Builders of small CNC mills, routers and printers need a stepper motor that turns a lead screw or belt to a commanded position without feedback. It bolts to a standard bracket and takes a coupling in front and a handwheel or encoder behind. It works indoors among dust and chips, in air up to 40 °C, and often stands for hours at full current. The customer's two-phase drivers supply 24 to 48 V and limit each phase to 3 A. We plan to sell 100,000 a year.

| Need | Target or limit |
|---|---|
| Steps | 200 full steps a turn |
| Holding torque, 3 A in both phases | at least 1.8 N m, cold or hot |
| Torque at 300 rpm on 24 V | at least 0.8 N m |
| Winding at standstill, 3 A in both phases, body to air 2.5 K/W | at most 130 °C |
| Side load, 20 mm ahead of mounting face | 75 N |
| Thrust without axial play | 15 N |
| Shaft movement under a hard push | at most 1 mm |
| Bearing life at 1000 rpm | 10,000 h |
| Mounting, NEMA 23 | pilot 38.1 x 1.6 mm; four 5 mm screws on a 47.14 mm square, 8.5 mm heads fitted from the motor side |
| Pilot and face run-out to shaft | at most 0.075 mm |
| Body section | within 57 mm square, except at the lead exit |
| Body length, without shaft ends or pilot | at most 85 mm |
| Shaft ends | for 8 mm bores with two set screws at 90°; at least 18 mm out in front, 12 mm behind |
| Rotor inertia | at most 0.5 kg cm² |
| Mass | at most 1.25 kg |
| Factory cost | 15 euros |

## Design

## What the machine asks of the shaft

The side load sets the bearings. I put the front bearing as far forward as the pilot allows, with its middle 4 mm behind the mounting face, and the rear one 65.75 mm further back. The 75 N then acts 24 mm ahead of the front bearing, which carries 75 × (65.75 + 24) / 65.75 = 102 N. The rear one carries 27 N.

The hard case for the winding is standing still: both phases carry 3 A and nothing moves the air. The hard case for the magnetic circuit is 1.8 N m in a 57 mm square.

## Two hundred steps from fifty teeth

A rotor with magnet poles round its rim would need 100 poles for 200 steps. On a 34 mm rotor each would be 1.07 mm wide, too fine to magnetise strongly. I use a hybrid rotor instead: toothed steel segments on both sides of axially magnetised rings. Fifty teeth have a pitch of 7.2°, and a quarter of that is the 1.8° step.

Eight stator poles stand at 45°, or 6.25 pitches, so neighbouring poles are a quarter pitch out of step. Alternate poles belong to alternate phases, and each has six teeth.

The magnets are two NdFeB rings of 32 x 16 x 2 mm between four segments of 11 mm. A single ring would offer 603 mm² of magnet to feed 909 mm² of tooth tips on 22 mm of steel; two rings halve that demand. Like poles face each other, so the order is north, south, south, north. The shaft must be non-magnetic, or it would short the rings.

## Rotor size against inertia

The bore is 34 mm. The rotor steel weighs about 0.25 kg, so its inertia is ½ × 0.25 × (1.69² + 0.50²) = 0.39 kg cm²; magnets and shaft bring it to 0.43. A 36 mm bore would give about 0.53, over the limit.

Using the full 85 mm of body length would add 9 mm of stator and rotor. That costs about 150 g and takes inertia to about 0.51. I stop at a 54 mm stack in a 76 mm body and get the torque from a small air gap: 0.08 mm, between a 34 mm bore and a 33.84 mm rotor.

## Holding 0.08 mm

Punched edges can't hold this gap, so the bonded stack is honed and the pressed rotor is ground on its journals. Ground to a fixed size, a small rotor in a large bore would leave a gap of 0.094 mm, for only about 1.7 N m hot. Each rotor is therefore ground to its own stator's bore, 0.160 to 0.172 mm under it, which keeps the gap within 0.086 mm. Each cap has a 34 mm spigot in the stator bore, turned in the same chucking as its bearing seat. The front pilot and mounting face are then turned with the cap held in that seat, which keeps them true to the shaft.

Sintered bushes would be cheaper than ball bearings, but their running clearance comes straight out of the gap. I use shielded 608 bearings, which also close the shaft openings to chips.

## Taking up the length

The stack length varies with its sheets, so the bearings can't be trapped between two fixed floors. The front bearing sits on its pocket floor. A wave washer behind the rear one presses with 42 N at a height of 1.0 mm, well above the 15 N thrust. Its room is 0.75 mm at full bearing width, and the bearings' undersize and play add 0.25 mm on average. Shoulders on the shaft, 58.75 mm apart, set the bearing distance, so the rotor sheets don't enter the sum.

At the extreme the room would still reach 1.55 mm. The washer would then give only about 13 N, and a hard push would move the shaft about 1.3 mm; I'd expect some 2 motors in 100 over 1 mm. So the room is gauged in each motor, with the bearings' play taken up, and where it exceeds 1.2 mm a steel shim ring of 21.5 x 16 x 0.4 mm goes under the washer. The extreme 1.55 becomes 1.15, and none exceeds 1.2.

The shaft is 303 stainless, 10 mm in the middle and 8 mm at the journals. Its weakest loaded section is the 7.6 mm undercut at the front shoulder: 1,700 N mm over 43 mm³ is 40 MPa of bending, and 1.8 N m over 86 mm³ adds 21 MPa of shear. Even doubled for the undercut's 0.4 mm corner, they combine to 108 MPa, against a fatigue limit of about 240 MPa for polished 303.

## Winding for a 3 A driver

Each pole gets 26 turns of 0.56 mm wire. Four coils in series use 4 × 26 × 0.135 m = 14 m, or about 1.0 ohm. More turns would add holding torque, but inductance rises with their square. It is already about 6.7 mH by estimate: at 300 rpm, or 250 Hz, 3 A would need 2π × 250 × 0.0067 × 3 = 32 V, more than the 24 V supply.

Polyester film 0.2 mm thick lines the slots, thin enough to let heat into the steel. Dry coils would still reach about 131 °C at standstill, so they are impregnated with resin, which is kept off the honed bore. Glass-filled nylon plates cover the stack ends. Joining sixteen coil ends wire to wire would be slow and bulky, so each is wrapped on a pin, and a ring-shaped circuit board joins the pins and reverses every second coil. Two cords lace the leads to the board, so a pull doesn't reach the solder.

## Clamping inside a 56 mm square

Four M3 x 70 screws pass through front cap and stack into 7.5 mm of thread in the rear cap. An M4 clearance hole at the same place would leave only 0.3 mm of steel at the side. Torque is held by friction: 1.8 N m at 28 mm is 64 N, or about 110 N of clamp from each screw at a friction of 0.15.

Behind the 4 mm flange the corners are notched. This leaves 4.33 mm round each mounting screw's axis for the 8.5 mm heads, but the casting's general tolerance can take 0.2 mm of it. The caps' notch radius has to drop from 6 to 5 mm, as in the stack, for 4.7 mm.

## Making 100,000 for 15 euros

One progressive die cuts both laminations from 0.5 mm electrical steel with bonding varnish, and the rotor sheet comes out of the stator's bore. Separate strip for the rotor would waste that disc. The sheet therefore needs teeth and webs wider than its thickness, and grinding stock on both sides of the parting cut.

The caps are die-cast aluminium. Machined from solid, more than half of the front cap's block would become chips. Casting asks for draft, even walls and a cored hub, with stock only on turned faces.

The shaft is turned from 10 mm bright bar, knurled, milled and ground. The insulators are moulded, with all features along the axis, and one shape serves both ends. The liners are die-cut and folded, the coils needle-wound, the board etched and routed, and the grommet moulded. Magnets, bearings, washer, shim rings, screws, pins, wire, resin, leads and cord are bought.

## Building it from the rear

1. Bond the stator stack, hone it and paint its outside.
2. Fit liners and insulators, wind the coils and solder the pins. Trickle resin into the coils and cure it, with the bore and the pins' tips kept clean.
3. Fit the board with its leads and grommet.
4. Press segments and magnets on the shaft, with the north segments turned 90°, or 12.5 teeth. Grind to suit its own stator's bore, magnetise and add the bearings.
5. Gauge the washer's room, and lay a shim ring in the rear cap where it exceeds 1.2 mm. Lay the washer in, then add stator, its own rotor, front cap and screws.

## Check against the brief

- **Steps:** met, 200.
- **Holding torque:** not shown; my estimate has less than 1% to spare at the worst limits, and is to be tested. If it falls short, stack and rotor must grow, for which the inertia limit leaves about 7 mm. I estimate 1.99 N m cold and 1.89 hot at the nominal gap. Each 0.001 mm more costs about 0.013 N m, so the widest gap, 0.086 mm, leaves 1.89 - 6 × 0.013 = 1.81 hot.
- **Torque at 300 rpm:** to be tested; estimated 1.0 to 1.3 N m. At 1000 rpm it falls to 0.3 to 0.4, the price of the inductance.
- **Winding temperature:** to be tested; estimated 125 °C. The winding loses 24 W with its copper at about 115 °C, but 25 W at 130 °C. Dry coils would reach 40 + 25 W × (2.5 + 1.15) K/W = 131 °C. I expect the resin to bring the 1.15 down to 0.9 K/W, for 40 + 25 W × (2.5 + 0.9) K/W = 125 °C. On a poorer bracket the driver must lower the current at rest. The body reaches 40 + 25 × 2.5 = 102.5 °C and needs a hot-surface mark, which isn't in the model yet.
- **Side load:** met, with 108 MPa at the undercut's corner against about 240 MPa.
- **Thrust:** met, with 42 N at nominal sizes and at least 31 N at the widest room of 1.2 mm.
- **Hard push:** met, 0.75 mm with average bearings. The widest room less the flattened washer gives at most 1.2 - 0.25 = 0.95 mm.
- **Bearing life:** met for fatigue. With 160 N equivalent load and a 3.3 kN rating, (3300/160)³ million turns is about 146,000 h. A grease that lasts 10,000 h at the body's heat still has to be specified.
- **Dust and chips:** the shields stop chips but not fine dust. If tests find it in the gap, the bearings need rubbing seals.
- **Mounting:** open until the caps' notches are changed for the heads. Pilot and hole square are to size, with 5.1 mm holes.
- **Run-out:** missed at the worst limits: 0.03 mm for the pilot, 0.025 for the seat and 0.022 of play round the bearing make 0.077. The pilot's limit must be set from the seat instead of the spigot, and the result is to be tested.
- **Section and length:** met, 56 mm square and 76 mm. The grommet reaches 28.75 mm from the axis.
- **Shaft ends:** met, 21 and 15 mm, both with two flats at 90°.
- **Inertia and mass:** met, 0.43 kg cm² and 1.1 kg.
- **Cost:** not costed. The shared die, cast caps and single insulator shape serve it, but all parts have to be priced before release.

The small gap is the main risk. With every fit at its limit the rotor could come within 0.01 mm of the bore, so each motor is turned in the final test. The rear shaft end must be supported when a pulley is pressed on, or the rear bearing takes the push and its races can dent.

The model that follows shows a motor at nominal sizes, which needs no shim ring. The resin isn't drawn.

design.py (build123d, millimetres) builds the pieces and their assembly, and ends with product, the parts list, where each made piece names the folder of its shop programs. Its other words: bodies: what moves as one, the first standing still; joins: how the copies of a body hold; joints: a tree, each at 0 in the pose drawn; flexible: thin and springy; cables: drawn only; order: each copy with the way it comes from, and how far; show: about six seconds of the product at work; in_place: wound, tied or threaded where it sits; yearly: how many are made in a year; spec: the ratings, loads, sizes and flows of such a product; tolerances: datums, sizes and fits that matter, by piece.

FILE: design.py
"""NEMA 23 hybrid stepper motor: two phases, 1.8 degrees, 3 A, 1.8 N m, double shaft."""
from math import asin, cos, degrees, radians, sin, sqrt, tan

from build123d import *


# Body
WIDTH, LOBE, LENGTH = 56, 37.5, 76
HEIGHT = WIDTH / 2  # of the axis
CAP = 11  # each cap, from its outer face to the stack
STACK, REAR_Y = LENGTH - 2 * CAP, LENGTH - CAP
STACK_CORNER, STACK_NOTCH = 2, 5
CAP_CORNER, CAP_NOTCH = 2.8, 6
TIE_CIRCLE, TIE_ANGLE = 60, 32
TIE_X, TIE_Y = TIE_CIRCLE / 2 * cos(radians(TIE_ANGLE)), TIE_CIRCLE / 2 * sin(radians(TIE_ANGLE))
TIES = [(-TIE_X, TIE_Y), (TIE_X, TIE_Y), (TIE_X, -TIE_Y), (-TIE_X, -TIE_Y)]
TIE_D, TIE_PITCH, TIE_LENGTH, TIE_THREAD, TIE_HOLE = 3, 0.5, 70, 20, 3.4  # M3 x 70
HEAD_D, HEAD_H = 5, 2.1

# Mounting face, NEMA 23
MOUNT_PITCH, MOUNT_D, MOUNT_SINK = 47.14, 5.1, 6.1
PILOT_D, PILOT_H = 38.1, 1.6
RELIEF_W, RELIEF_DEPTH = 1.4, 0.1  # round the pilot's foot; it runs out at the turning tool's lead angle
FLANGE, FLANGE_CORNER, FLANGE_EDGE = 4, 2.5, 1.5
POCKET_W, POCKET_DEPTH, POCKET_FLARE = 7, 2.5, 2.5  # for the screw heads
OPENING = 11

# Laminations
SHEET = 0.5
STATOR_SHEETS = round(STACK / SHEET)  # the stack is gauged, and made up to 54 +- 0.25 by a sheet more or less

# Poles and teeth: 200 steps a turn
BORE, AIR_GAP = 34, 0.08
POLES, POLE_W, POLE_TEETH = 8, 7, 6
SHOE_ROOT, SHOE_TIP, SLOT_BACK, SLOT_CORNER = 18.6, 18.4, 24.3, 0.8
TEETH, TOOTH_GAP, TOOTH_DEPTH = 50, 1.3, 0.7
PITCH, HALF_POLE = 360 / TEETH, 180 / POLES
SHOE_ANGLE = POLE_TEETH * PITCH / 2 - degrees(asin(TOOTH_GAP / BORE))  # from a pole's middle to its tip
ROTOR_D = BORE - 2 * AIR_GAP
INDEX_HOLES, INDEX_D, INDEX_CIRCLE = 4, 2, 13.8  # for pins through the whole rotor, which also centre the magnets

# Inside of the caps, in depths from the face that meets the stack
STOCK, DRAFT, CORE_DRAFT, CHAMFER = 0.3, 1.5, 3, 0.3
SPIGOT_D, SPIGOT_H, SPIGOT_STEP = BORE, 1.8, 0.3  # h6 in the stack's H6
RECESS_W, RECESS_CORNER, FRONT_RECESS, REAR_RECESS = 52.2, 4, 7.5, 9  # an octagon round the insulator
GROOVE_D, GROOVE_W, GROOVE_DEPTH = 28.2, 3, 7  # cores out the hub
SEAT_D, FRONT_SEAT, REAR_SEAT = 22, 10.5, 9  # H6 for bearing 608
CLEAR_D, CLEAR_DEPTH = 16, 0.4  # frees the inner ring

# Bearings and rotor
BEARING_D, BEARING_W, INNER_RING_D = 22, 7, 12.5  # bearing 608
BEARING_SLACK = 0.25  # both bearings' mean width under size (ISO 492) and end play, which widen the washer's room once fitted
WAVE_D, WAVE_BORE, WAVE_T, WAVE_FREE, WAVE_WORK = 21.5, 16, 0.25, 1.8, 1  # takes up the scatter of stack, seats, shaft and bearings
WAVE_ROOM = WAVE_WORK - BEARING_SLACK
WAVE_SQUEEZE = WAVE_FREE - WAVE_ROOM
FRONT_BEARING_Y = CAP - FRONT_SEAT
REAR_BEARING_Y = REAR_Y + REAR_SEAT - WAVE_ROOM - BEARING_W
MAGNET_D, MAGNET_BORE, MAGNET_H = 32, 16, 2
SEGMENT_SHEETS = 22
SEGMENT = SEGMENT_SHEETS * SHEET
ROTOR, ROTOR_Y = 4 * SEGMENT + 2 * MAGNET_H, CAP + SPIGOT_H + 0.7
SEGMENT_Y = [ROTOR_Y + n * SEGMENT + (n + 1) // 2 * MAGNET_H for n in range(4)]
SEGMENT_TURN = [n * 360 / INDEX_HOLES for n in (1, 0, 0, 1)]  # north, south, south, north: one hole on is 12.5 teeth

# Shaft
SHAFT_D, SHAFT_FRONT, SHAFT_CHAMFER = 8, 21, 0.5
FLAT_LENGTH, FLAT_DEPTH, FLAT_TURN = 10, 0.5, 36
SHAFT_REAR, CENTRE_D = 15, 2.5  # the rear end and its centre hole
SHAFT_LENGTH = SHAFT_FRONT + LENGTH + SHAFT_REAR
END_D = SHAFT_D - 0.01  # within the 8 +0/-0.013 of a coupling's seat; the bearings slide over it onto their journals
BODY_D, LEAD_IN, LEAD_IN_L = 10, 0.2, 0.8  # between the bearings
KNURL_D, ROTOR_BORE = 10.1, 10.02  # over the crests of a straight knurl, which bite into the rotor's punched bore
UNDERCUT_L, UNDERCUT_DEPTH, UNDERCUT_R = 1.5, 0.2, 0.4  # at each bearing's shoulder
REAR_SHOULDER, FRONT_SHOULDER = (LENGTH + SHAFT_REAR - y for y in (REAR_BEARING_Y, FRONT_BEARING_Y + BEARING_W))
KNURL_FROM = LENGTH + SHAFT_REAR - ROTOR_Y - ROTOR

# Slot liners, insulators and terminal pins
WALL, MOUTH = 1, 2.6  # the insulator's plate, and the gap that the winding needle passes
LINER_T, LINER_PLAY, LINER_L = 0.2, 0.03, STACK + 1.4  # its ends stand in the insulators, and centre them
LIP_BORE, LIP_W, LIP_H = 36, 1, 5.2  # the lip carries the board 0.5 clear of the soldered wraps
PLATE_W, PLATE_CORNER, RIM_W, RIM_H, POST_R = 50.4, 3.5, 0.9, 2.8, 24
PIN_D, PIN_L, SOCKET_D, SOCKET_DEPTH = 0.8, 6, 0.75, 2
PIN_X, PIN_Y = 24, 8  # on each side of the pole on +x, for its coil's start and finish

# Winding: 26 turns a pole; four coils in series make a phase of 1 ohm
WIRE, LAY = 0.615, 0.63  # 0.56 copper with its enamel, and the pitch that it is laid at
LAYERS, ROWS, WRAPS = 4, 7, 2
COIL_R, COIL_W, COIL_L, COIL_CORNER = LIP_BORE / 2 + LIP_W, POLE_W + 0.5, STACK + 2 * WALL, 0.3  # inside of the winding
WRAP_R, WRAP_Z = (PIN_D + LAY) / 2, STACK / 2 + RIM_H + LAY / 2  # round a pin
EXIT_TURN = 90  # the leads leave over the last pole
POLE_TURNS = [EXIT_TURN + (n + 1) * 360 / POLES for n in range(POLES)]

# Connection board, in degrees from the lead exit
BOARD_W, BOARD_BORE, BOARD_T, BOARD_HOLE, BOARD_NOTCH_W, BOARD_NOTCH_R = 50.8, 36.4, 1, 1, 12.6, 21.2
INNER_LANE, OUTER_LANE = 20.9, 22.5  # a pair of leads runs each way round the board's back, inside the pins
LEAD_PADS = {"red": (OUTER_LANE, 62), "green": (OUTER_LANE, -62),  # A+, A-; all four stand over slots, clear of the end turns
             "blue": (INNER_LANE, 71), "yellow": (INNER_LANE, -71)}  # B+, B-
CORD_D, LACE_W, LACE_R = 0.8, 4.2, (INNER_LANE + OUTER_LANE) / 2  # laces each pair down, and takes a pull off its joints
LACE_ANGLE = 38
LACE_TURNS = [EXIT_TURN + side * LACE_ANGLE for side in (-1, 1)]

# Lead exit
GROMMET_W, GROMMET_L, GROMMET_T, GROMMET_CORNER, GROMMET_EDGE = 11.5, 9.5, 1, 4.5, 0.4
EXIT_Z, EXIT_D, LEAD_D = 5, 4.2, 1.5
GRIP_D = 3  # the hole narrows onto the bundle of four leads, 3.6 across
NOTCH_W, NOTCH_DEPTH, NOTCH_CORNER, NOTCH_WALL = 7, 8.5, 2.5, 1.6
BARB_W, BARB_T, NECK_SQUEEZE = 9.4, 0.9, 0.25

UP = (Align.CENTER, Align.CENTER, Align.MIN)
FRONT, REAR = (0, -1, 0), (0, 1, 0)


def slope(depth, angle=CORE_DRAFT):
    return depth * tan(radians(angle))


def polar(radius, angle):
    return Vector(radius, 0).rotate(Axis.Z, angle)


def pin_places():
    return [Vector(PIN_X, side * PIN_Y).rotate(Axis.Z, turn) for turn in POLE_TURNS for side in (-1, 1)]


def lace_holes():
    return [polar(LACE_R + side * LACE_W / 2, turn) for turn in LACE_TURNS for side in (-1, 1)]


def outline(corner, notch):
    """The square body with its corners notched for the mounting screws."""
    with BuildSketch() as body:
        Rectangle(WIDTH, LOBE)
        Rectangle(LOBE, WIDTH)
        fillet(body.vertices().sort_by_distance((0, 0))[-8:], corner)
        fillet(body.vertices().sort_by_distance((0, 0))[:4], notch)
    return body.sketch


def octagon(width, corner):
    """With a flat behind each pole, and a corner behind each slot."""
    with BuildSketch() as shape:
        RegularPolygon(width / 2, POLES, major_radius=False, rotation=HALF_POLE)
        fillet(shape.vertices(), corner)
    return shape.sketch


def cap_core(seat, recess):
    """The hollows cast in a cap: coil recess, groove in the hub, bearing pocket and shaft opening."""
    hub, pocket = SPIGOT_D / 2 + STOCK, SEAT_D / 2 - STOCK
    floor, clear, depth = seat - STOCK, seat + CLEAR_DEPTH, SPIGOT_H + recess
    with BuildPart() as core:
        with BuildSketch(Plane.XY.offset(-SPIGOT_H)):
            add(octagon(RECESS_W + 2 * slope(SPIGOT_H), RECESS_CORNER))
        extrude(amount=depth, taper=CORE_DRAFT)
        with Locations((0, 0, -SPIGOT_H)):
            Cone(hub, hub + slope(depth), depth, align=UP, mode=Mode.SUBTRACT)
        fillet(core.edges().group_by(Axis.Z)[-1], 1)
        with BuildSketch(Plane.XZ) as section:
            with Locations((GROOVE_D / 2, -SPIGOT_H)):
                Trapezoid(GROOVE_W, SPIGOT_H + GROOVE_DEPTH, 90 - CORE_DRAFT, align=(Align.CENTER, Align.MIN))
            fillet(section.vertices().group_by(Axis.Y)[-1], 0.8)
            Polygon((0, -SPIGOT_H), (pocket, -SPIGOT_H), (pocket - slope(SPIGOT_H + floor), floor),
                    (CLEAR_D / 2, floor), (CLEAR_D / 2 - clear + floor, clear), (OPENING / 2, clear),
                    (OPENING / 2 + 0.1, CAP + PILOT_H), (0, CAP + PILOT_H), align=None)
            fillet(section.vertices().sort_by_distance((pocket, floor))[0], 0.6)
        revolve(axis=Axis.Z)
    return core.part


def cap_turning(seat):
    """What the lathe takes from a cap in one chucking: stack face, spigot and bearing seat."""
    spigot, bore, top = SPIGOT_D / 2, SEAT_D / 2, -SPIGOT_H
    with BuildPart() as cut:
        with BuildSketch(Plane.XZ):
            Polygon((spigot - CHAMFER, top), (WIDTH, top), (WIDTH, 0), (spigot + 2, 0), (spigot + 2, SPIGOT_STEP),
                    (spigot, SPIGOT_STEP), (spigot, top + CHAMFER), align=None)
            Polygon((0, top), (bore + CHAMFER, top), (bore, top + CHAMFER), (bore, seat), (0, seat), align=None)
        revolve(axis=Axis.Z)
    return cut.part


def screw_pocket():
    """Room for a screw's head, flared where it opens to the side."""
    side = WIDTH / 2 - TIE_X
    with BuildPart() as pocket:
        with BuildSketch() as floor:
            SlotCenterPoint((side, 0), (0, 0), POCKET_W - 2 * slope(POCKET_DEPTH))
            with Locations((side + 0.7, 0)):
                Rectangle(POCKET_W, 2 * POCKET_W, align=(Align.MIN, Align.CENTER))
            fillet(floor.vertices().sort_by_distance((side, 0))[:2], POCKET_FLARE)
        extrude(amount=POCKET_DEPTH + STOCK, taper=-CORE_DRAFT)
        fillet(pocket.edges().group_by(Axis.Z)[0], 0.6)
    return pocket.part


def front_casting():
    parting = Plane.XY.offset(CAP - FLANGE)
    with BuildPart() as casting:
        with BuildSketch(parting):
            add(outline(CAP_CORNER, CAP_NOTCH))
        extrude(amount=FLANGE - CAP - STOCK)
        draft(casting.faces().filter_by(Plane.XY, reverse=True), parting, -DRAFT)
        with BuildSketch(parting):
            RectangleRounded(WIDTH, WIDTH, FLANGE_CORNER)
        extrude(amount=FLANGE + STOCK, taper=DRAFT)
        fillet(casting.edges().group_by(Axis.Z)[-1], FLANGE_EDGE)
        with Locations((0, 0, CAP)):
            Cone(PILOT_D / 2 + STOCK + slope(PILOT_H), PILOT_D / 2 + STOCK, PILOT_H, align=UP)
        with Locations((0, 0, -SPIGOT_H)):
            Cylinder(SPIGOT_D / 2 + 1, SPIGOT_H, align=UP)
        add(cap_core(FRONT_SEAT, FRONT_RECESS), mode=Mode.SUBTRACT)
        fillet(casting.edges().group_by(Axis.Z)[-1].sort_by(SortBy.RADIUS)[0], 0.3)
        with Locations(*[Location((x, y, CAP - POCKET_DEPTH), 0 if x > 0 else 180) for x, y in TIES]):
            add(screw_pocket(), mode=Mode.SUBTRACT)
    return casting.part


def make_front_cap():
    pilot, top = PILOT_D / 2, CAP + PILOT_H
    with BuildPart() as cap:
        add(front_casting())
        add(cap_turning(FRONT_SEAT), mode=Mode.SUBTRACT)
        with BuildSketch(Plane.XZ):  # mounting face, pilot and the relief at its foot
            Polygon((pilot - CHAMFER, top), (pilot, top - CHAMFER), (pilot, CAP - RELIEF_DEPTH),
                    (pilot + RELIEF_W, CAP), (WIDTH, CAP), (WIDTH, top), align=None)
        revolve(axis=Axis.Z, mode=Mode.SUBTRACT)
        with Locations((0, 0, CAP)):
            with GridLocations(MOUNT_PITCH, MOUNT_PITCH, 2, 2):
                CounterSinkHole(MOUNT_D / 2, MOUNT_SINK / 2, counter_sink_angle=90)
            with Locations(*TIES):
                Hole(TIE_HOLE / 2)
    return cap.part


def notch():
    """The section of the lead exit through the rear cap's wall."""
    with BuildSketch() as section:
        with Locations((0, -STOCK)):
            Trapezoid(NOTCH_W, NOTCH_DEPTH + STOCK, 90 - CORE_DRAFT, align=(Align.CENTER, Align.MIN))
        fillet(section.vertices().group_by(Axis.Y)[-1], NOTCH_CORNER)
    return section.sketch


def rear_casting():
    with BuildPart() as casting:
        with BuildSketch(Plane.XY.offset(-STOCK)):
            add(outline(CAP_CORNER, CAP_NOTCH))
        extrude(amount=CAP + STOCK)
        draft(casting.faces().filter_by(Plane.XY, reverse=True), Plane.XY.offset(-STOCK), DRAFT)
        fillet(casting.edges().group_by(Axis.Z)[-1], 0.5)
        with Locations((0, 0, -SPIGOT_H)):
            Cylinder(SPIGOT_D / 2 + 1, SPIGOT_H, align=UP)
        add(cap_core(REAR_SEAT, REAR_RECESS), mode=Mode.SUBTRACT)
        # Notch for the grommet, with a flat behind the wall for its barb
        with BuildSketch(Plane.XY.offset(-STOCK)):
            with Locations((0, WIDTH / 2 - NOTCH_WALL)):
                RectangleRounded(BARB_W + 2.4, 5, 1, align=(Align.CENTER, Align.MAX))
        extrude(amount=NOTCH_DEPTH + STOCK, taper=CORE_DRAFT, mode=Mode.SUBTRACT)
        with BuildSketch(Plane.XZ.offset(-WIDTH / 2)):
            add(notch())
        extrude(amount=2 * NOTCH_WALL, mode=Mode.SUBTRACT)
    return casting.part


def make_rear_cap():
    with BuildPart() as cap:
        add(rear_casting())
        add(cap_turning(REAR_SEAT), mode=Mode.SUBTRACT)
        with Locations((0, 0, CAP)), Locations(*TIES):
            Hole(TIE_D / 2)  # M3
    return cap.part


def slot_corners():
    """Half a winding slot beside the pole on +x: shoe tip, shoe root, and the corner at the yoke."""
    return [polar(SHOE_TIP, SHOE_ANGLE), Vector(SHOE_ROOT, POLE_W / 2),
            Vector(SLOT_BACK / cos(radians(HALF_POLE)) - slope(POLE_W / 2, HALF_POLE), POLE_W / 2)]


def across_slot(point):
    """The like point on the next pole."""
    return Vector(point.X, -point.Y).rotate(Axis.Z, 360 / POLES)


def winding_slot():
    near = slot_corners()
    with BuildSketch() as slot:
        Polygon(*near, *[across_slot(point) for point in reversed(near)], align=None)
        fillet(slot.vertices().sort_by_distance((0, 0))[2:], SLOT_CORNER)
    return slot.sketch


def make_stator_lamination():
    with BuildPart() as lamination:
        with BuildSketch():
            add(outline(STACK_CORNER, STACK_NOTCH))
            Circle(BORE / 2, mode=Mode.SUBTRACT)
            with Locations(*TIES, *[(y, x) for x, y in TIES]):  # eight holes: it stacks any way round
                Circle(TIE_HOLE / 2, mode=Mode.SUBTRACT)
            with PolarLocations(0, POLES):
                add(winding_slot(), mode=Mode.SUBTRACT)
                tip = slot_corners()[0]
                Polygon((0, 0), tip, across_slot(tip), align=None, mode=Mode.SUBTRACT)
                with PolarLocations(BORE / 2, POLE_TEETH - 1, (1 - POLE_TEETH / 2) * PITCH, (POLE_TEETH - 1) * PITCH):
                    SlotOverall(2 * TOOTH_DEPTH, TOOTH_GAP, mode=Mode.SUBTRACT)
        extrude(amount=SHEET)
    return lamination.part


def make_rotor_lamination():
    with BuildPart() as lamination:
        with BuildSketch():
            Circle(ROTOR_D / 2)
            Circle(ROTOR_BORE / 2, mode=Mode.SUBTRACT)
            with PolarLocations(INDEX_CIRCLE / 2, INDEX_HOLES):
                Circle(INDEX_D / 2, mode=Mode.SUBTRACT)
            with PolarLocations(ROTOR_D / 2, TEETH, PITCH / 2):
                SlotOverall(2 * TOOTH_DEPTH, TOOTH_GAP, mode=Mode.SUBTRACT)
        extrude(amount=SHEET)
    return lamination.part


def shaft_end(length):
    """Radius, and distance from the tip: chamfer, coupling's seat, journal, undercut, shoulder and lead-in."""
    end, journal, body = END_D / 2, SHAFT_D / 2, BODY_D / 2
    neck, ramp = journal - UNDERCUT_DEPTH, length - UNDERCUT_L
    return [(end - SHAFT_CHAMFER, 0), (end, SHAFT_CHAMFER), (end, length - BEARING_W - SHAFT_CHAMFER), (journal, length - BEARING_W),
            (journal, ramp), (neck, ramp + UNDERCUT_L / 2), (neck, length), (body - LEAD_IN, length), (body, length + LEAD_IN_L)]


def make_shaft():
    front = [(r, SHAFT_LENGTH - z) for r, z in reversed(shaft_end(SHAFT_LENGTH - FRONT_SHOULDER))]
    knurl = [(BODY_D / 2, KNURL_FROM - LEAD_IN_L), (KNURL_D / 2, KNURL_FROM),
             (KNURL_D / 2, KNURL_FROM + ROTOR), (BODY_D / 2, KNURL_FROM + ROTOR + LEAD_IN_L)]
    with BuildPart() as shaft:
        with BuildSketch(Plane.XZ) as section:
            Polygon((0, slope(CENTRE_D / 2, 60)), (CENTRE_D / 2, 0), *shaft_end(REAR_SHOULDER), *knurl, *front, (0, SHAFT_LENGTH), align=None)
            fillet([section.vertices().sort_by_distance((0, z))[0] for z in (REAR_SHOULDER, FRONT_SHOULDER)], UNDERCUT_R)
        revolve(axis=Axis.Z)
        with Locations((0, 0, 0), (0, 0, SHAFT_LENGTH - FLAT_LENGTH)):
            with PolarLocations(SHAFT_D - FLAT_DEPTH, 2, 0, 180):
                Box(SHAFT_D, SHAFT_D, FLAT_LENGTH, align=UP, mode=Mode.SUBTRACT)
    return shaft.part


def make_slot_liner():
    """Polyester film, folded to the slot and open toward the bore."""
    with BuildPart() as liner:
        with BuildSketch():
            add(offset(winding_slot(), -LINER_PLAY, mode=Mode.PRIVATE))
            add(offset(winding_slot(), -LINER_PLAY - LINER_T, mode=Mode.PRIVATE), mode=Mode.SUBTRACT)
            with PolarLocations(SHOE_TIP, 1, HALF_POLE):
                Rectangle(MOUTH, MOUTH, mode=Mode.SUBTRACT)
        extrude(amount=LINER_L / 2, both=True)
    return liner.part


def window():
    """In the insulator's plate: a slot, opened to the bore."""
    root = slot_corners()[1]
    with BuildSketch() as opening:
        add(winding_slot())
        Polygon((0, 0), root + (1, 0), across_slot(root + (1, 0)), align=None)
    return opening.sketch


def make_insulator():
    """End plate of the stack: a lip and a rim hold the end turns, and the rim's corners are posts for the terminal pins."""
    lip, lean = LIP_BORE / 2, slope(LIP_H - WALL, 1)
    with BuildSketch() as room:  # inside the rim
        add(octagon(PLATE_W - 2 * RIM_W, PLATE_CORNER))
        RegularPolygon(POST_R, POLES, major_radius=False, mode=Mode.INTERSECT)
    with BuildPart() as insulator:
        with BuildSketch():
            add(octagon(PLATE_W, PLATE_CORNER))
            Circle(lip, mode=Mode.SUBTRACT)
            with PolarLocations(0, POLES):
                add(window(), mode=Mode.SUBTRACT)
        extrude(amount=WALL)
        with BuildSketch(Plane.XY.offset(WALL)):
            add(octagon(PLATE_W, PLATE_CORNER))
            add(room.sketch, mode=Mode.SUBTRACT)
        extrude(amount=RIM_H - WALL)
        with BuildSketch(Plane.XZ):
            Polygon((lip, WALL), (lip + LIP_W, WALL), (lip + LIP_W - lean, LIP_H), (lip + lean, LIP_H), align=None)
        revolve(axis=Axis.Z)
        with BuildSketch(Plane.XY.offset(WALL)), PolarLocations(SHOE_TIP, POLES, HALF_POLE):
            Rectangle(MOUTH, MOUTH)
        extrude(amount=LIP_H, taper=-CORE_DRAFT, mode=Mode.SUBTRACT)
        with Locations((0, 0, RIM_H)), Locations(*pin_places()):
            Hole(SOCKET_D / 2, SOCKET_DEPTH)
    return insulator.part


def winding():
    """Layer and row of each straight of wire, in helical layers; the start lies beside them."""
    rows = [n / 4 for n in range(4 * ROWS - 3)]
    runs = [(0, ROWS - n / 4) for n in range(4 * ROWS + 1)]
    for layer in range(1, LAYERS):
        runs += [(layer, row) for row in (rows if layer % 2 else reversed(rows))]
    return runs[:-1]

def wire_path():
    """Place, heading and side of the wire's first bend, and its moves from pin to pin: feed, twist, radius, quarter turns, pitch."""
    runs, corner, x = winding(), COIL_CORNER + LAY / 2, PIN_X - WRAP_R
    start, finish = (Vector(COIL_R + (row + 0.5) * LAY, COIL_W / 2 + (layer + 0.5) * LAY) for layer, row in (runs[0], runs[-1]))
    straights, tail = (COIL_L - 2 * COIL_CORNER, COIL_W - 2 * COIL_CORNER), WRAP_Z - corner + COIL_L / 2 - COIL_CORNER
    moves = [(0, 0, WRAP_R, 4 * WRAPS, LAY), (PIN_Y - start.Y - corner, 90, corner, 1, 4 * (x - start.X))]
    for n, ((layer, row), (next_layer, next_row)) in enumerate(zip(runs, runs[1:])):
        feed, twist = (straights[n % 2] + (next_layer - layer) * LAY, 0) if n else (tail, 180)
        moves.append((feed, twist, corner + layer * LAY, 1, 4 * (next_row - row) * LAY))
    moves += [(tail, 180, corner, 1, 4 * (finish.X - x)), (PIN_Y - finish.Y - corner, -90, WRAP_R, 4 * WRAPS, -LAY)]
    return Vector(x, -PIN_Y, WRAP_Z + WRAPS * LAY), Vector(0, 1, 0), Vector(1, 0, 0), moves

def make_coil():
    at, way, bend, moves = wire_path()
    start = Plane(at, z_dir=way)
    with BuildPart() as coil:
        with BuildLine():
            for feed, twist, radius, quarters, pitch in moves:
                if feed:
                    at = Line(at, at + way * feed) @ 1
                bend = bend.rotate(Axis((0, 0, 0), way), twist)
                for _ in range(quarters):
                    end = at + (way + bend) * radius + way.cross(bend) * pitch / 4
                    Bezier(at, at + way * 0.55 * radius, end - bend * 0.55 * radius, end)
                    at, way, bend = end, bend, -way
        with BuildSketch(start):
            Circle(WIRE / 2)
        sweep()
    return coil.part


def make_terminal_pin():
    with BuildPart() as pin:
        Cylinder(PIN_D / 2, PIN_L, align=UP)
        chamfer(pin.edges().filter_by(GeomType.CIRCLE), 0.2)
    return pin.part


def make_board():
    with BuildPart() as board:
        with BuildSketch():
            add(octagon(BOARD_W, PLATE_CORNER))
            Circle(BOARD_BORE / 2, mode=Mode.SUBTRACT)
            with Locations((0, BOARD_NOTCH_R)):
                RectangleRounded(BOARD_NOTCH_W, BOARD_NOTCH_W, 1, align=(Align.CENTER, Align.MIN), mode=Mode.SUBTRACT)
            with Locations(*pin_places(), *lace_holes(), *[polar(lane, EXIT_TURN + angle) for lane, angle in LEAD_PADS.values()]):
                Circle(BOARD_HOLE / 2, mode=Mode.SUBTRACT)
        extrude(amount=BOARD_T)
    return board.part


def make_lace():
    """Through two holes in the board, and drawn tight over a pair of leads; one turn with no knot"""
    with BuildPart() as lace:
        with BuildSketch(Plane.XZ, mode=Mode.PRIVATE) as loop, Locations((LACE_R, -CORD_D / 2)):
            RectangleRounded(LACE_W, BOARD_T + LEAD_D + CORD_D - 0.1, 0.5, align=(Align.CENTER, Align.MIN))
        with BuildSketch(), Locations((LACE_R + LACE_W / 2, 0)):
            Circle(CORD_D / 2)
        sweep(path=loop.sketch.wire())
    return lace.part


def make_grommet():
    outside = WIDTH / 2 - slope(GROMMET_L, DRAFT)
    inside = WIDTH / 2 - NOTCH_WALL - slope(EXIT_Z)
    with BuildPart() as grommet:
        for top, width, length, thick, corner in ((outside + GROMMET_T, GROMMET_W, GROMMET_L, GROMMET_T, GROMMET_CORNER),
                                                  (inside, BARB_W, NOTCH_DEPTH, BARB_T, NOTCH_CORNER)):
            with BuildSketch(Plane.XZ.offset(-top)) as flange:
                Rectangle(width, length, align=(Align.CENTER, Align.MIN))
                fillet(flange.vertices().group_by(Axis.Y)[-1], corner)
            extrude(amount=thick)
        fillet(grommet.edges().group_by(Axis.Y)[-1].sort_by(Axis.Z)[1:], GROMMET_EDGE)
        with BuildSketch(Plane.XZ.offset(-outside)):  # the neck, which notch and stack squeeze
            add(notch())
            offset(amount=NECK_SQUEEZE)
        extrude(amount=outside - inside)
        split(bisect_by=Plane.XY.offset(-NECK_SQUEEZE))
        with Locations(Plane.XZ * Pos(0, EXIT_Z, -outside - GROMMET_T)):
            Cone(EXIT_D / 2, GRIP_D / 2, outside + GROMMET_T - inside + BARB_T, align=UP, mode=Mode.SUBTRACT)
    return grommet.part


def make_tie_screw():
    with BuildPart() as recess:
        Cone(0.4, 1.8, HEAD_H - 0.2, align=UP)
        with BuildSketch() as cross:
            Rectangle(HEAD_D, 0.8)
            Rectangle(0.8, HEAD_D)
            chamfer(cross.vertices().sort_by_distance((0, 0))[:4], 0.45)
        extrude(amount=HEAD_H, mode=Mode.INTERSECT)
    with BuildPart() as screw:
        Cylinder(HEAD_D / 2, HEAD_H, align=UP)
        fillet(screw.edges().sort_by(Axis.Z)[-1], 1.5)
        Cylinder(TIE_D / 2, TIE_LENGTH, align=(Align.CENTER, Align.CENTER, Align.MAX))
        chamfer(screw.edges().sort_by(Axis.Z)[0], 0.35)
        with Locations((0, 0, 0.2)):
            add(recess.part, mode=Mode.SUBTRACT)
    return screw.part


def ring(outside, bore, height, edge):
    with BuildPart() as part:
        Cylinder(outside / 2, height, align=UP)
        Hole(bore / 2)
        chamfer(part.edges().filter_by(GeomType.CIRCLE), edge)
    return part.part


def make_magnet():
    return ring(MAGNET_D, MAGNET_BORE, MAGNET_H, 0.2)


def make_inner_ring():
    with BuildPart() as inner:
        add(ring(INNER_RING_D, SHAFT_D, BEARING_W, 0.3))
        with Locations((0, 0, BEARING_W / 2)):
            Torus(INNER_RING_D / 2, 1)  # the row of balls
    return inner.part


def make_outer_ring():
    with BuildPart() as outer:
        add(ring(BEARING_D, INNER_RING_D + 0.5, BEARING_W, 0.3))
        with Locations((0, 0, BEARING_W / 2)):
            Torus(INNER_RING_D / 2, 1.02, mode=Mode.SUBTRACT)
    return outer.part


def make_wave_washer():
    """Three waves, drawn free: half of the squeeze that preloads the bearings stands out of its room on each side."""
    rise = (WAVE_ROOM + WAVE_SQUEEZE - WAVE_T) / 2
    rims = [Spline([polar(d / 2, a) + (0, 0, rise * (1 + cos(radians(3 * a)))) for a in range(0, 360, 15)], periodic=True)
            for d in (WAVE_BORE, WAVE_D)]
    with BuildPart() as washer:
        extrude(Face.make_surface_from_curves(*[rim.edge() for rim in rims]), WAVE_T, dir=(0, 0, 1))
    return washer.part


def forward(y, turn=0):
    """On the motor's axis, with the piece's z toward the front and its y up."""
    return Location((0, y, HEIGHT), (90, 0, turn))


def rearward(y, turn=0):
    """On the motor's axis, with the piece's z toward the rear and its y up."""
    return Location((0, y, HEIGHT), (-90, 0, 180 + turn))


if __name__ == "__main__":
    stator_lamination, rotor_lamination = make_stator_lamination(), make_rotor_lamination()
    insulator, coil, screw, magnet = make_insulator(), make_coil(), make_tie_screw(), make_magnet()
    liner, pin, lace = make_slot_liner(), make_terminal_pin(), make_lace()
    inner_ring, outer_ring = make_inner_ring(), make_outer_ring()
    assembly = Compound(children=[
        forward(CAP) * make_front_cap(),  # Front cap-1
        rearward(REAR_Y) * make_rear_cap(),  # Rear cap-1
        *[rearward(CAP + n * SHEET) * stator_lamination for n in range(STATOR_SHEETS)],  # Stator lamination
        *[rearward(LENGTH / 2, turn) * liner for turn in POLE_TURNS],  # Slot liner
        *[place * insulator for place in (forward(CAP), rearward(REAR_Y))],  # Insulator
        *[rearward(REAR_Y + RIM_H - SOCKET_DEPTH) * Pos(at) * pin for at in pin_places()],  # Terminal pin
        *[rearward(LENGTH / 2, turn) * coil for turn in POLE_TURNS],  # Coil
        rearward(REAR_Y + LIP_H) * make_board(),  # Connection board-1
        *[rearward(REAR_Y + LIP_H, turn) * lace for turn in LACE_TURNS],  # Lace
        rearward(REAR_Y) * make_grommet(),  # Grommet-1
        *[forward(POCKET_DEPTH) * Location(at, turn) * screw for at, turn in zip(TIES, (5, 20, 45, 0))],  # Tie screw
        forward(LENGTH + SHAFT_REAR, FLAT_TURN) * make_shaft(),  # Shaft-1
        *[rearward(y + n * SHEET, turn) * rotor_lamination
          for y, turn in zip(SEGMENT_Y, SEGMENT_TURN) for n in range(SEGMENT_SHEETS)],  # Rotor lamination
        *[rearward(y + SEGMENT) * magnet for y in SEGMENT_Y[::2]],  # Magnet
        *[rearward(y) * inner_ring for y in (FRONT_BEARING_Y, REAR_BEARING_Y)],  # Bearing inner ring
        *[rearward(y) * outer_ring for y in (FRONT_BEARING_Y, REAR_BEARING_Y)],  # Bearing outer ring
        forward(REAR_Y + REAR_SEAT + WAVE_SQUEEZE / 2) * make_wave_washer(),  # Wave washer-1
    ])

BUNDLE = [(0, -1.9, 45), (0, 1, 20), (-1.2, 3.8, 20), (-4.5, 6.7, 45), (-10, 8.8, 80), (-22, 10.4, 145), (-36, 11.2, 190),
          (-47, 10.3, 230), (-56, 7.3, 280), (-65, 3, 340), (-76, -6, 400), (-87, -20, 460), (-96, -36, 520),
          (-106, -49, 580), (-122, -54, 640)]

# From the pad to the grommet, for the lead in each lane: radius, degrees from the exit, and height over the board
LANES = {INNER_LANE: [(INNER_LANE, 50, 0.2), (INNER_LANE, LACE_ANGLE, 0), (INNER_LANE, 18, 0.3), (INNER_LANE, 6.5, 0.6), (22.3, 2.5, 0)],
         OUTER_LANE: [(OUTER_LANE, 50, 0.2), (OUTER_LANE, LACE_ANGLE, 0), (OUTER_LANE, 18, 0.3), (22, 9.5, -0.2), (23, 3.5, -1.6)]}


def lead(name, colour, place):
    """From its pad along the back of the board, under its lace, through the grommet, and out at its place in the bundle."""
    lane, pad = LEAD_PADS[name]
    run = [(lane, abs(pad), -LEAD_D / 2), (lane, abs(pad) - 2, LEAD_D / 3), *LANES[lane]]
    inside = [polar(r, EXIT_TURN + a * pad / abs(pad)) + (0, 0, LIP_H + BOARD_T + LEAD_D / 2 + z) for r, a, z in run]
    points = [(rearward(REAR_Y) * Pos(point)).position for point in inside]
    middle = [Vector(x, REAR_Y + EXIT_Z, WIDTH + z) for x, z, _ in BUNDLE]
    for n, (_, _, twist) in enumerate(BUNDLE):
        along = (middle[min(n + 1, len(middle) - 1)] - middle[max(n - 1, 0)]).normalized()
        side = Vector(along.Z, 0, -along.X).rotate(Axis((0, 0, 0), along), twist - place)
        points.append(middle[n] + side * LEAD_D / sqrt(2))
    ways = [Vector(REAR), *[(b - a).normalized() + (c - b).normalized() for a, b, c in zip(points, points[1:], points[2:])],
            points[-1] - points[-2]]
    return {"d": LEAD_D, "finish": f"{colour} plastic",
            "through": [["stator", list(point), list(way.normalized())] for point, way in zip(points, ways)]}


def copies(name, count):
    return [f"{name}-{n + 1}" for n in range(count)]


def bonded(stack):
    return [[a, b, "glue"] for a, b in zip(stack, stack[1:])]


def stacked(names):
    return [{"put": [names[0]]}, *[{"put": [name], "from": REAR, "travel": 2} for name in names[1:]]]


CAP_DATUMS = [[TIE_X - TIE_HOLE, TIE_Y + 1, 0], [SPIGOT_D / 2, 0, -SPIGOT_H / 3]]
CAP_FITS = [{"at": CAP_DATUMS[1], "size": "h6"}, {"at": [SEAT_D / 2, 0, BEARING_W], "size": "H6", "position": 0.025, "ra": 0.8},
            *[{"at": [x, y, CAP / 2], "position": 0.2} for x, y in TIES]]
FLOOR_R, SHOULDER_R = (SEAT_D + CLEAR_D) / 4, (SHAFT_D + BODY_D) / 4
JOURNALS = [[SHAFT_D / 2, 0, z] for z in (FRONT_SHOULDER + BEARING_W / 2, REAR_SHOULDER - BEARING_W / 2)]
stator_sheets, rotor_sheets = copies("Stator lamination", STATOR_SHEETS), copies("Rotor lamination", 4 * SEGMENT_SHEETS)
segments = [rotor_sheets[n * SEGMENT_SHEETS:(n + 1) * SEGMENT_SHEETS] for n in range(4)]
coils, pins, laces = copies("Coil", POLES), copies("Terminal pin", 2 * POLES), copies("Lace", 2)
inner_rings = copies("Bearing inner ring", 2)

product = {
    "name": "NEMA 23 hybrid stepper motor",
    "yearly": 100000,
    "pieces": {
        "Front cap": {"folder": "front_cap", "material": "aluminium A380", "finish": "aluminium"},
        "Rear cap": {"folder": "rear_cap", "material": "aluminium A380", "finish": "aluminium"},
        # The strip for both laminations comes insulated with bonding varnish, and stacks to 97% iron or more
        # Only the outside of the finished stack is painted
        "Stator lamination": {"folder": "stator_lamination", "material": "electrical steel M400-50A", "finish": "#302f2d paint"},
        "Rotor lamination": {"folder": "rotor_lamination", "material": "electrical steel M400-50A", "finish": "steel"},
        "Shaft": {"folder": "shaft", "material": "stainless steel 303", "finish": "stainless steel"},
        "Slot liner": {"folder": "slot_liner", "material": "PET", "finish": "white plastic", "flexible": True},
        "Insulator": {"folder": "insulator", "material": "PA6-GF30", "finish": "white plastic"},
        "Terminal pin": {"bought": "round terminal pin 0.8 x 6, tinned, barbed", "material": "phosphor bronze", "finish": "tin"},
        "Coil": {"folder": "coil", "material": "copper", "finish": "copper", "flexible": True},
        "Connection board": {"folder": "board", "material": "FR4", "finish": "green plastic"},
        "Lace": {"bought": "braided polyester lacing cord 0.8", "material": "PET", "finish": "white plastic", "flexible": True},
        "Grommet": {"folder": "grommet", "material": "rubber EPDM", "finish": "black rubber"},
        "Magnet": {"bought": "NdFeB ring magnet 32 x 16 x 2, N35SH, magnetised axially", "finish": "nickel", "grams": 9},
        # The bearings are 608-ZZ with C3 clearance; the shields are drawn as part of the outer ring
        "Bearing inner ring": {"bought": "BEARING 608"},
        "Bearing outer ring": {"bought": "BEARING 608"},
        "Wave washer": {"bought": "wave spring washer for bearing 608, 21.5 x 16 x 0.25, 1.8 high, 42 N at 1.0", "material": "spring steel",
                        "finish": "blackened steel", "flexible": True},
        "Tie screw": {"bought": "cross-recess screw M3 x 70 with small pan head, yellow zinc, thread lock", "material": "steel",
                      "finish": "brass",
                      "threads": [{"male": True, "d": TIE_D, "pitch": TIE_PITCH,
                                   "from": [0, 0, TIE_THREAD - TIE_LENGTH], "to": [0, 0, -TIE_LENGTH]}]},
    },
    "bodies": {"stator": ["Front cap-1"],
               "rotor": ["Shaft-1", *rotor_sheets, "Magnet-1", "Magnet-2", *inner_rings]},
    # The coils are wound tight on both insulators, and tie them and themselves to the stack; no join says so
    "joins": [
        *bonded(stator_sheets),
        *bonded([*segments[0], "Magnet-1", *segments[1], *segments[2], "Magnet-2", *segments[3]]),
        *[[name, "Shaft-1", "press"] for name in rotor_sheets + inner_rings],
        *[[name, "Insulator-2", "press"] for name in pins],
        *[[name, other, "solder"] for n, name in enumerate(pins) for other in (coils[n // 2], "Connection board-1")],
        *[[name, "Connection board-1", "tie"] for name in laces],
    ],
    # The coils' field turns and holds the rotor, and the magnets' detent holds it unpowered
    "joints": [{"name": "shaft", "type": "hinge", "on": "stator", "moves": "rotor", "at": [0, 0, HEIGHT], "axis": REAR}],
    # The leads are 22 AWG for 125 C and 300 long, soldered in the board and laced to it; drawn shorter
    "cables": [lead("blue", "#2a4fc4", 0), lead("red", "#d8232f", 90), lead("green", "#12a585", 180), lead("yellow", "#e8cc25", 270)],
    "order": [
        {"group": "pinned insulator", "steps": [{"put": ["Insulator-2"]}, {"put": pins, "from": REAR, "travel": 4}]},
        # The leads are soldered in and cropped before they are laced, and the grommet is drawn on over them; no step says so
        {"group": "board with leads", "steps": [{"put": ["Connection board-1"]}, {"put": laces, "in_place": "tied"}]},
        {"group": "wound stator", "steps": [
            *stacked(stator_sheets),
            {"put": copies("Slot liner", POLES), "from": REAR, "travel": 58},
            {"put": ["Insulator-1"], "from": FRONT, "travel": 5},
            {"put": ["@pinned insulator"], "from": REAR, "travel": 5},
            {"put": coils, "in_place": "wound"},  # the winder wraps each end on its pin, and each wrap is soldered with an iron
            # Resin is then trickled into the coils and cured, off the bore and the pins' tips; no step says so
            {"put": ["@board with leads"], "from": REAR, "travel": 5},
            {"put": ["Grommet-1"], "from": REAR, "travel": 12}]},
        *[{"group": f"segment {n + 1}", "steps": stacked(segment)} for n, segment in enumerate(segments)],
        # Before its bearings go on, the rotor is ground on its journals and magnetised, like poles facing; no step says so
        {"group": "rotor", "steps": [
            {"put": ["Shaft-1"]},
            # The shaft stands in a fixture whose face stops the first segment; all go down over its four index pins
            *[{"put": [name], "from": REAR, "travel": 80}
              for name in ("@segment 1", "Magnet-1", "@segment 2", "@segment 3", "Magnet-2", "@segment 4")],
            {"put": ["Bearing inner ring-1", "Bearing outer ring-1"], "from": FRONT, "travel": 30},
            {"put": ["Bearing inner ring-2", "Bearing outer ring-2"], "from": REAR, "travel": 30}]},
        {"put": ["Rear cap-1"]},
        # Where the washer's gauged room exceeds 1.2, a steel shim ring 21.5 x 16 x 0.4 goes in first; at nominal sizes there is none
        {"put": ["Wave washer-1"], "from": FRONT, "travel": 15},
        {"put": ["@wound stator"], "from": FRONT, "travel": 12},
        {"put": ["@rotor"], "from": FRONT, "travel": 90},
        {"put": ["Front cap-1"], "from": FRONT, "travel": 36},
        {"put": copies("Tie screw", 4), "from": FRONT, "travel": 75},
    ],
    "show": [*[{"move": {"shaft": angle}, "seconds": 0.5} for angle in (90, 180, 270, 360)],
             {"move": {"shaft": 1080}, "seconds": 2, "steady": True}, {"move": {"shaft": 0}, "seconds": 2}],
    "tolerances": {
        "Front cap": {"general": "ISO 2768-mK", "datums": CAP_DATUMS,
                      "features": [*CAP_FITS, {"at": [FLOOR_R, 0, FRONT_SEAT], "place": 0.05},
                                   # Pilot and mounting face run true to the shaft within the 0.075 of NEMA 23
                                   {"at": [PILOT_D / 2, 0, CAP + PILOT_H / 2], "size": "h8", "position": 0.03},
                                   {"at": [0, MOUNT_PITCH / 2, CAP], "place": 0.03}]},
        "Rear cap": {"general": "ISO 2768-mK", "datums": CAP_DATUMS, "features": [*CAP_FITS, {"at": [FLOOR_R, 0, REAR_SEAT], "place": 0.05}]},
        # These two hold for the honed stack and for the ground rotor, whose run-out is gauged on its journals
        # Within its limits, each rotor is ground 0.160 to 0.172 under its own stator's bore
        "Stator lamination": {"features": [{"at": list(polar(BORE / 2, PITCH / 2) + (0, 0, SHEET / 2)), "size": "H6"}]},
        "Rotor lamination": {"datums": [[INDEX_CIRCLE, 0, 0], [ROTOR_BORE / 2, 0, SHEET / 2]],
                             "features": [{"at": [ROTOR_D / 2, 0, SHEET / 2], "size": "js7", "position": 0.01}]},
        "Shaft": {"general": "ISO 2768-mK", "datums": [[SHOULDER_R, 0, FRONT_SHOULDER], JOURNALS[0]],
                  "features": [{"at": JOURNALS[0], "size": "js5", "ra": 0.4}, {"at": JOURNALS[1], "size": "js5", "position": 0.02, "ra": 0.4},
                               *[{"at": [-END_D / 2, 0, z], "size": "js5", "position": 0.02} for z in (FLAT_LENGTH, SHAFT_LENGTH - FLAT_LENGTH)],
                               {"at": [SHOULDER_R, 0, REAR_SHOULDER], "place": 0.05}]}},
    "spec": {"size": [WIDTH, SHAFT_LENGTH, WIDTH + GROMMET_T], "grams": 1100, "mates": [["Front cap-1", "NEMA 23"]],
             # Volts feed the outside driver, which limits each phase to 3 A; watts are the hot winding's loss at rest on a metal bracket
             "volts": 24, "watts": 24, "rpm": 1000,
             "loads": [{"joint": "shaft", "newton_metres": 1.8},  # holding torque, with both phases on
                       {"on": "Shaft-1", "newtons": 75, "way": [0, 0, -1], "at": [0, -20, HEIGHT]},
                       {"on": "Shaft-1", "newtons": 15, "way": REAR, "at": [0, -SHAFT_FRONT, HEIGHT]}]},
}
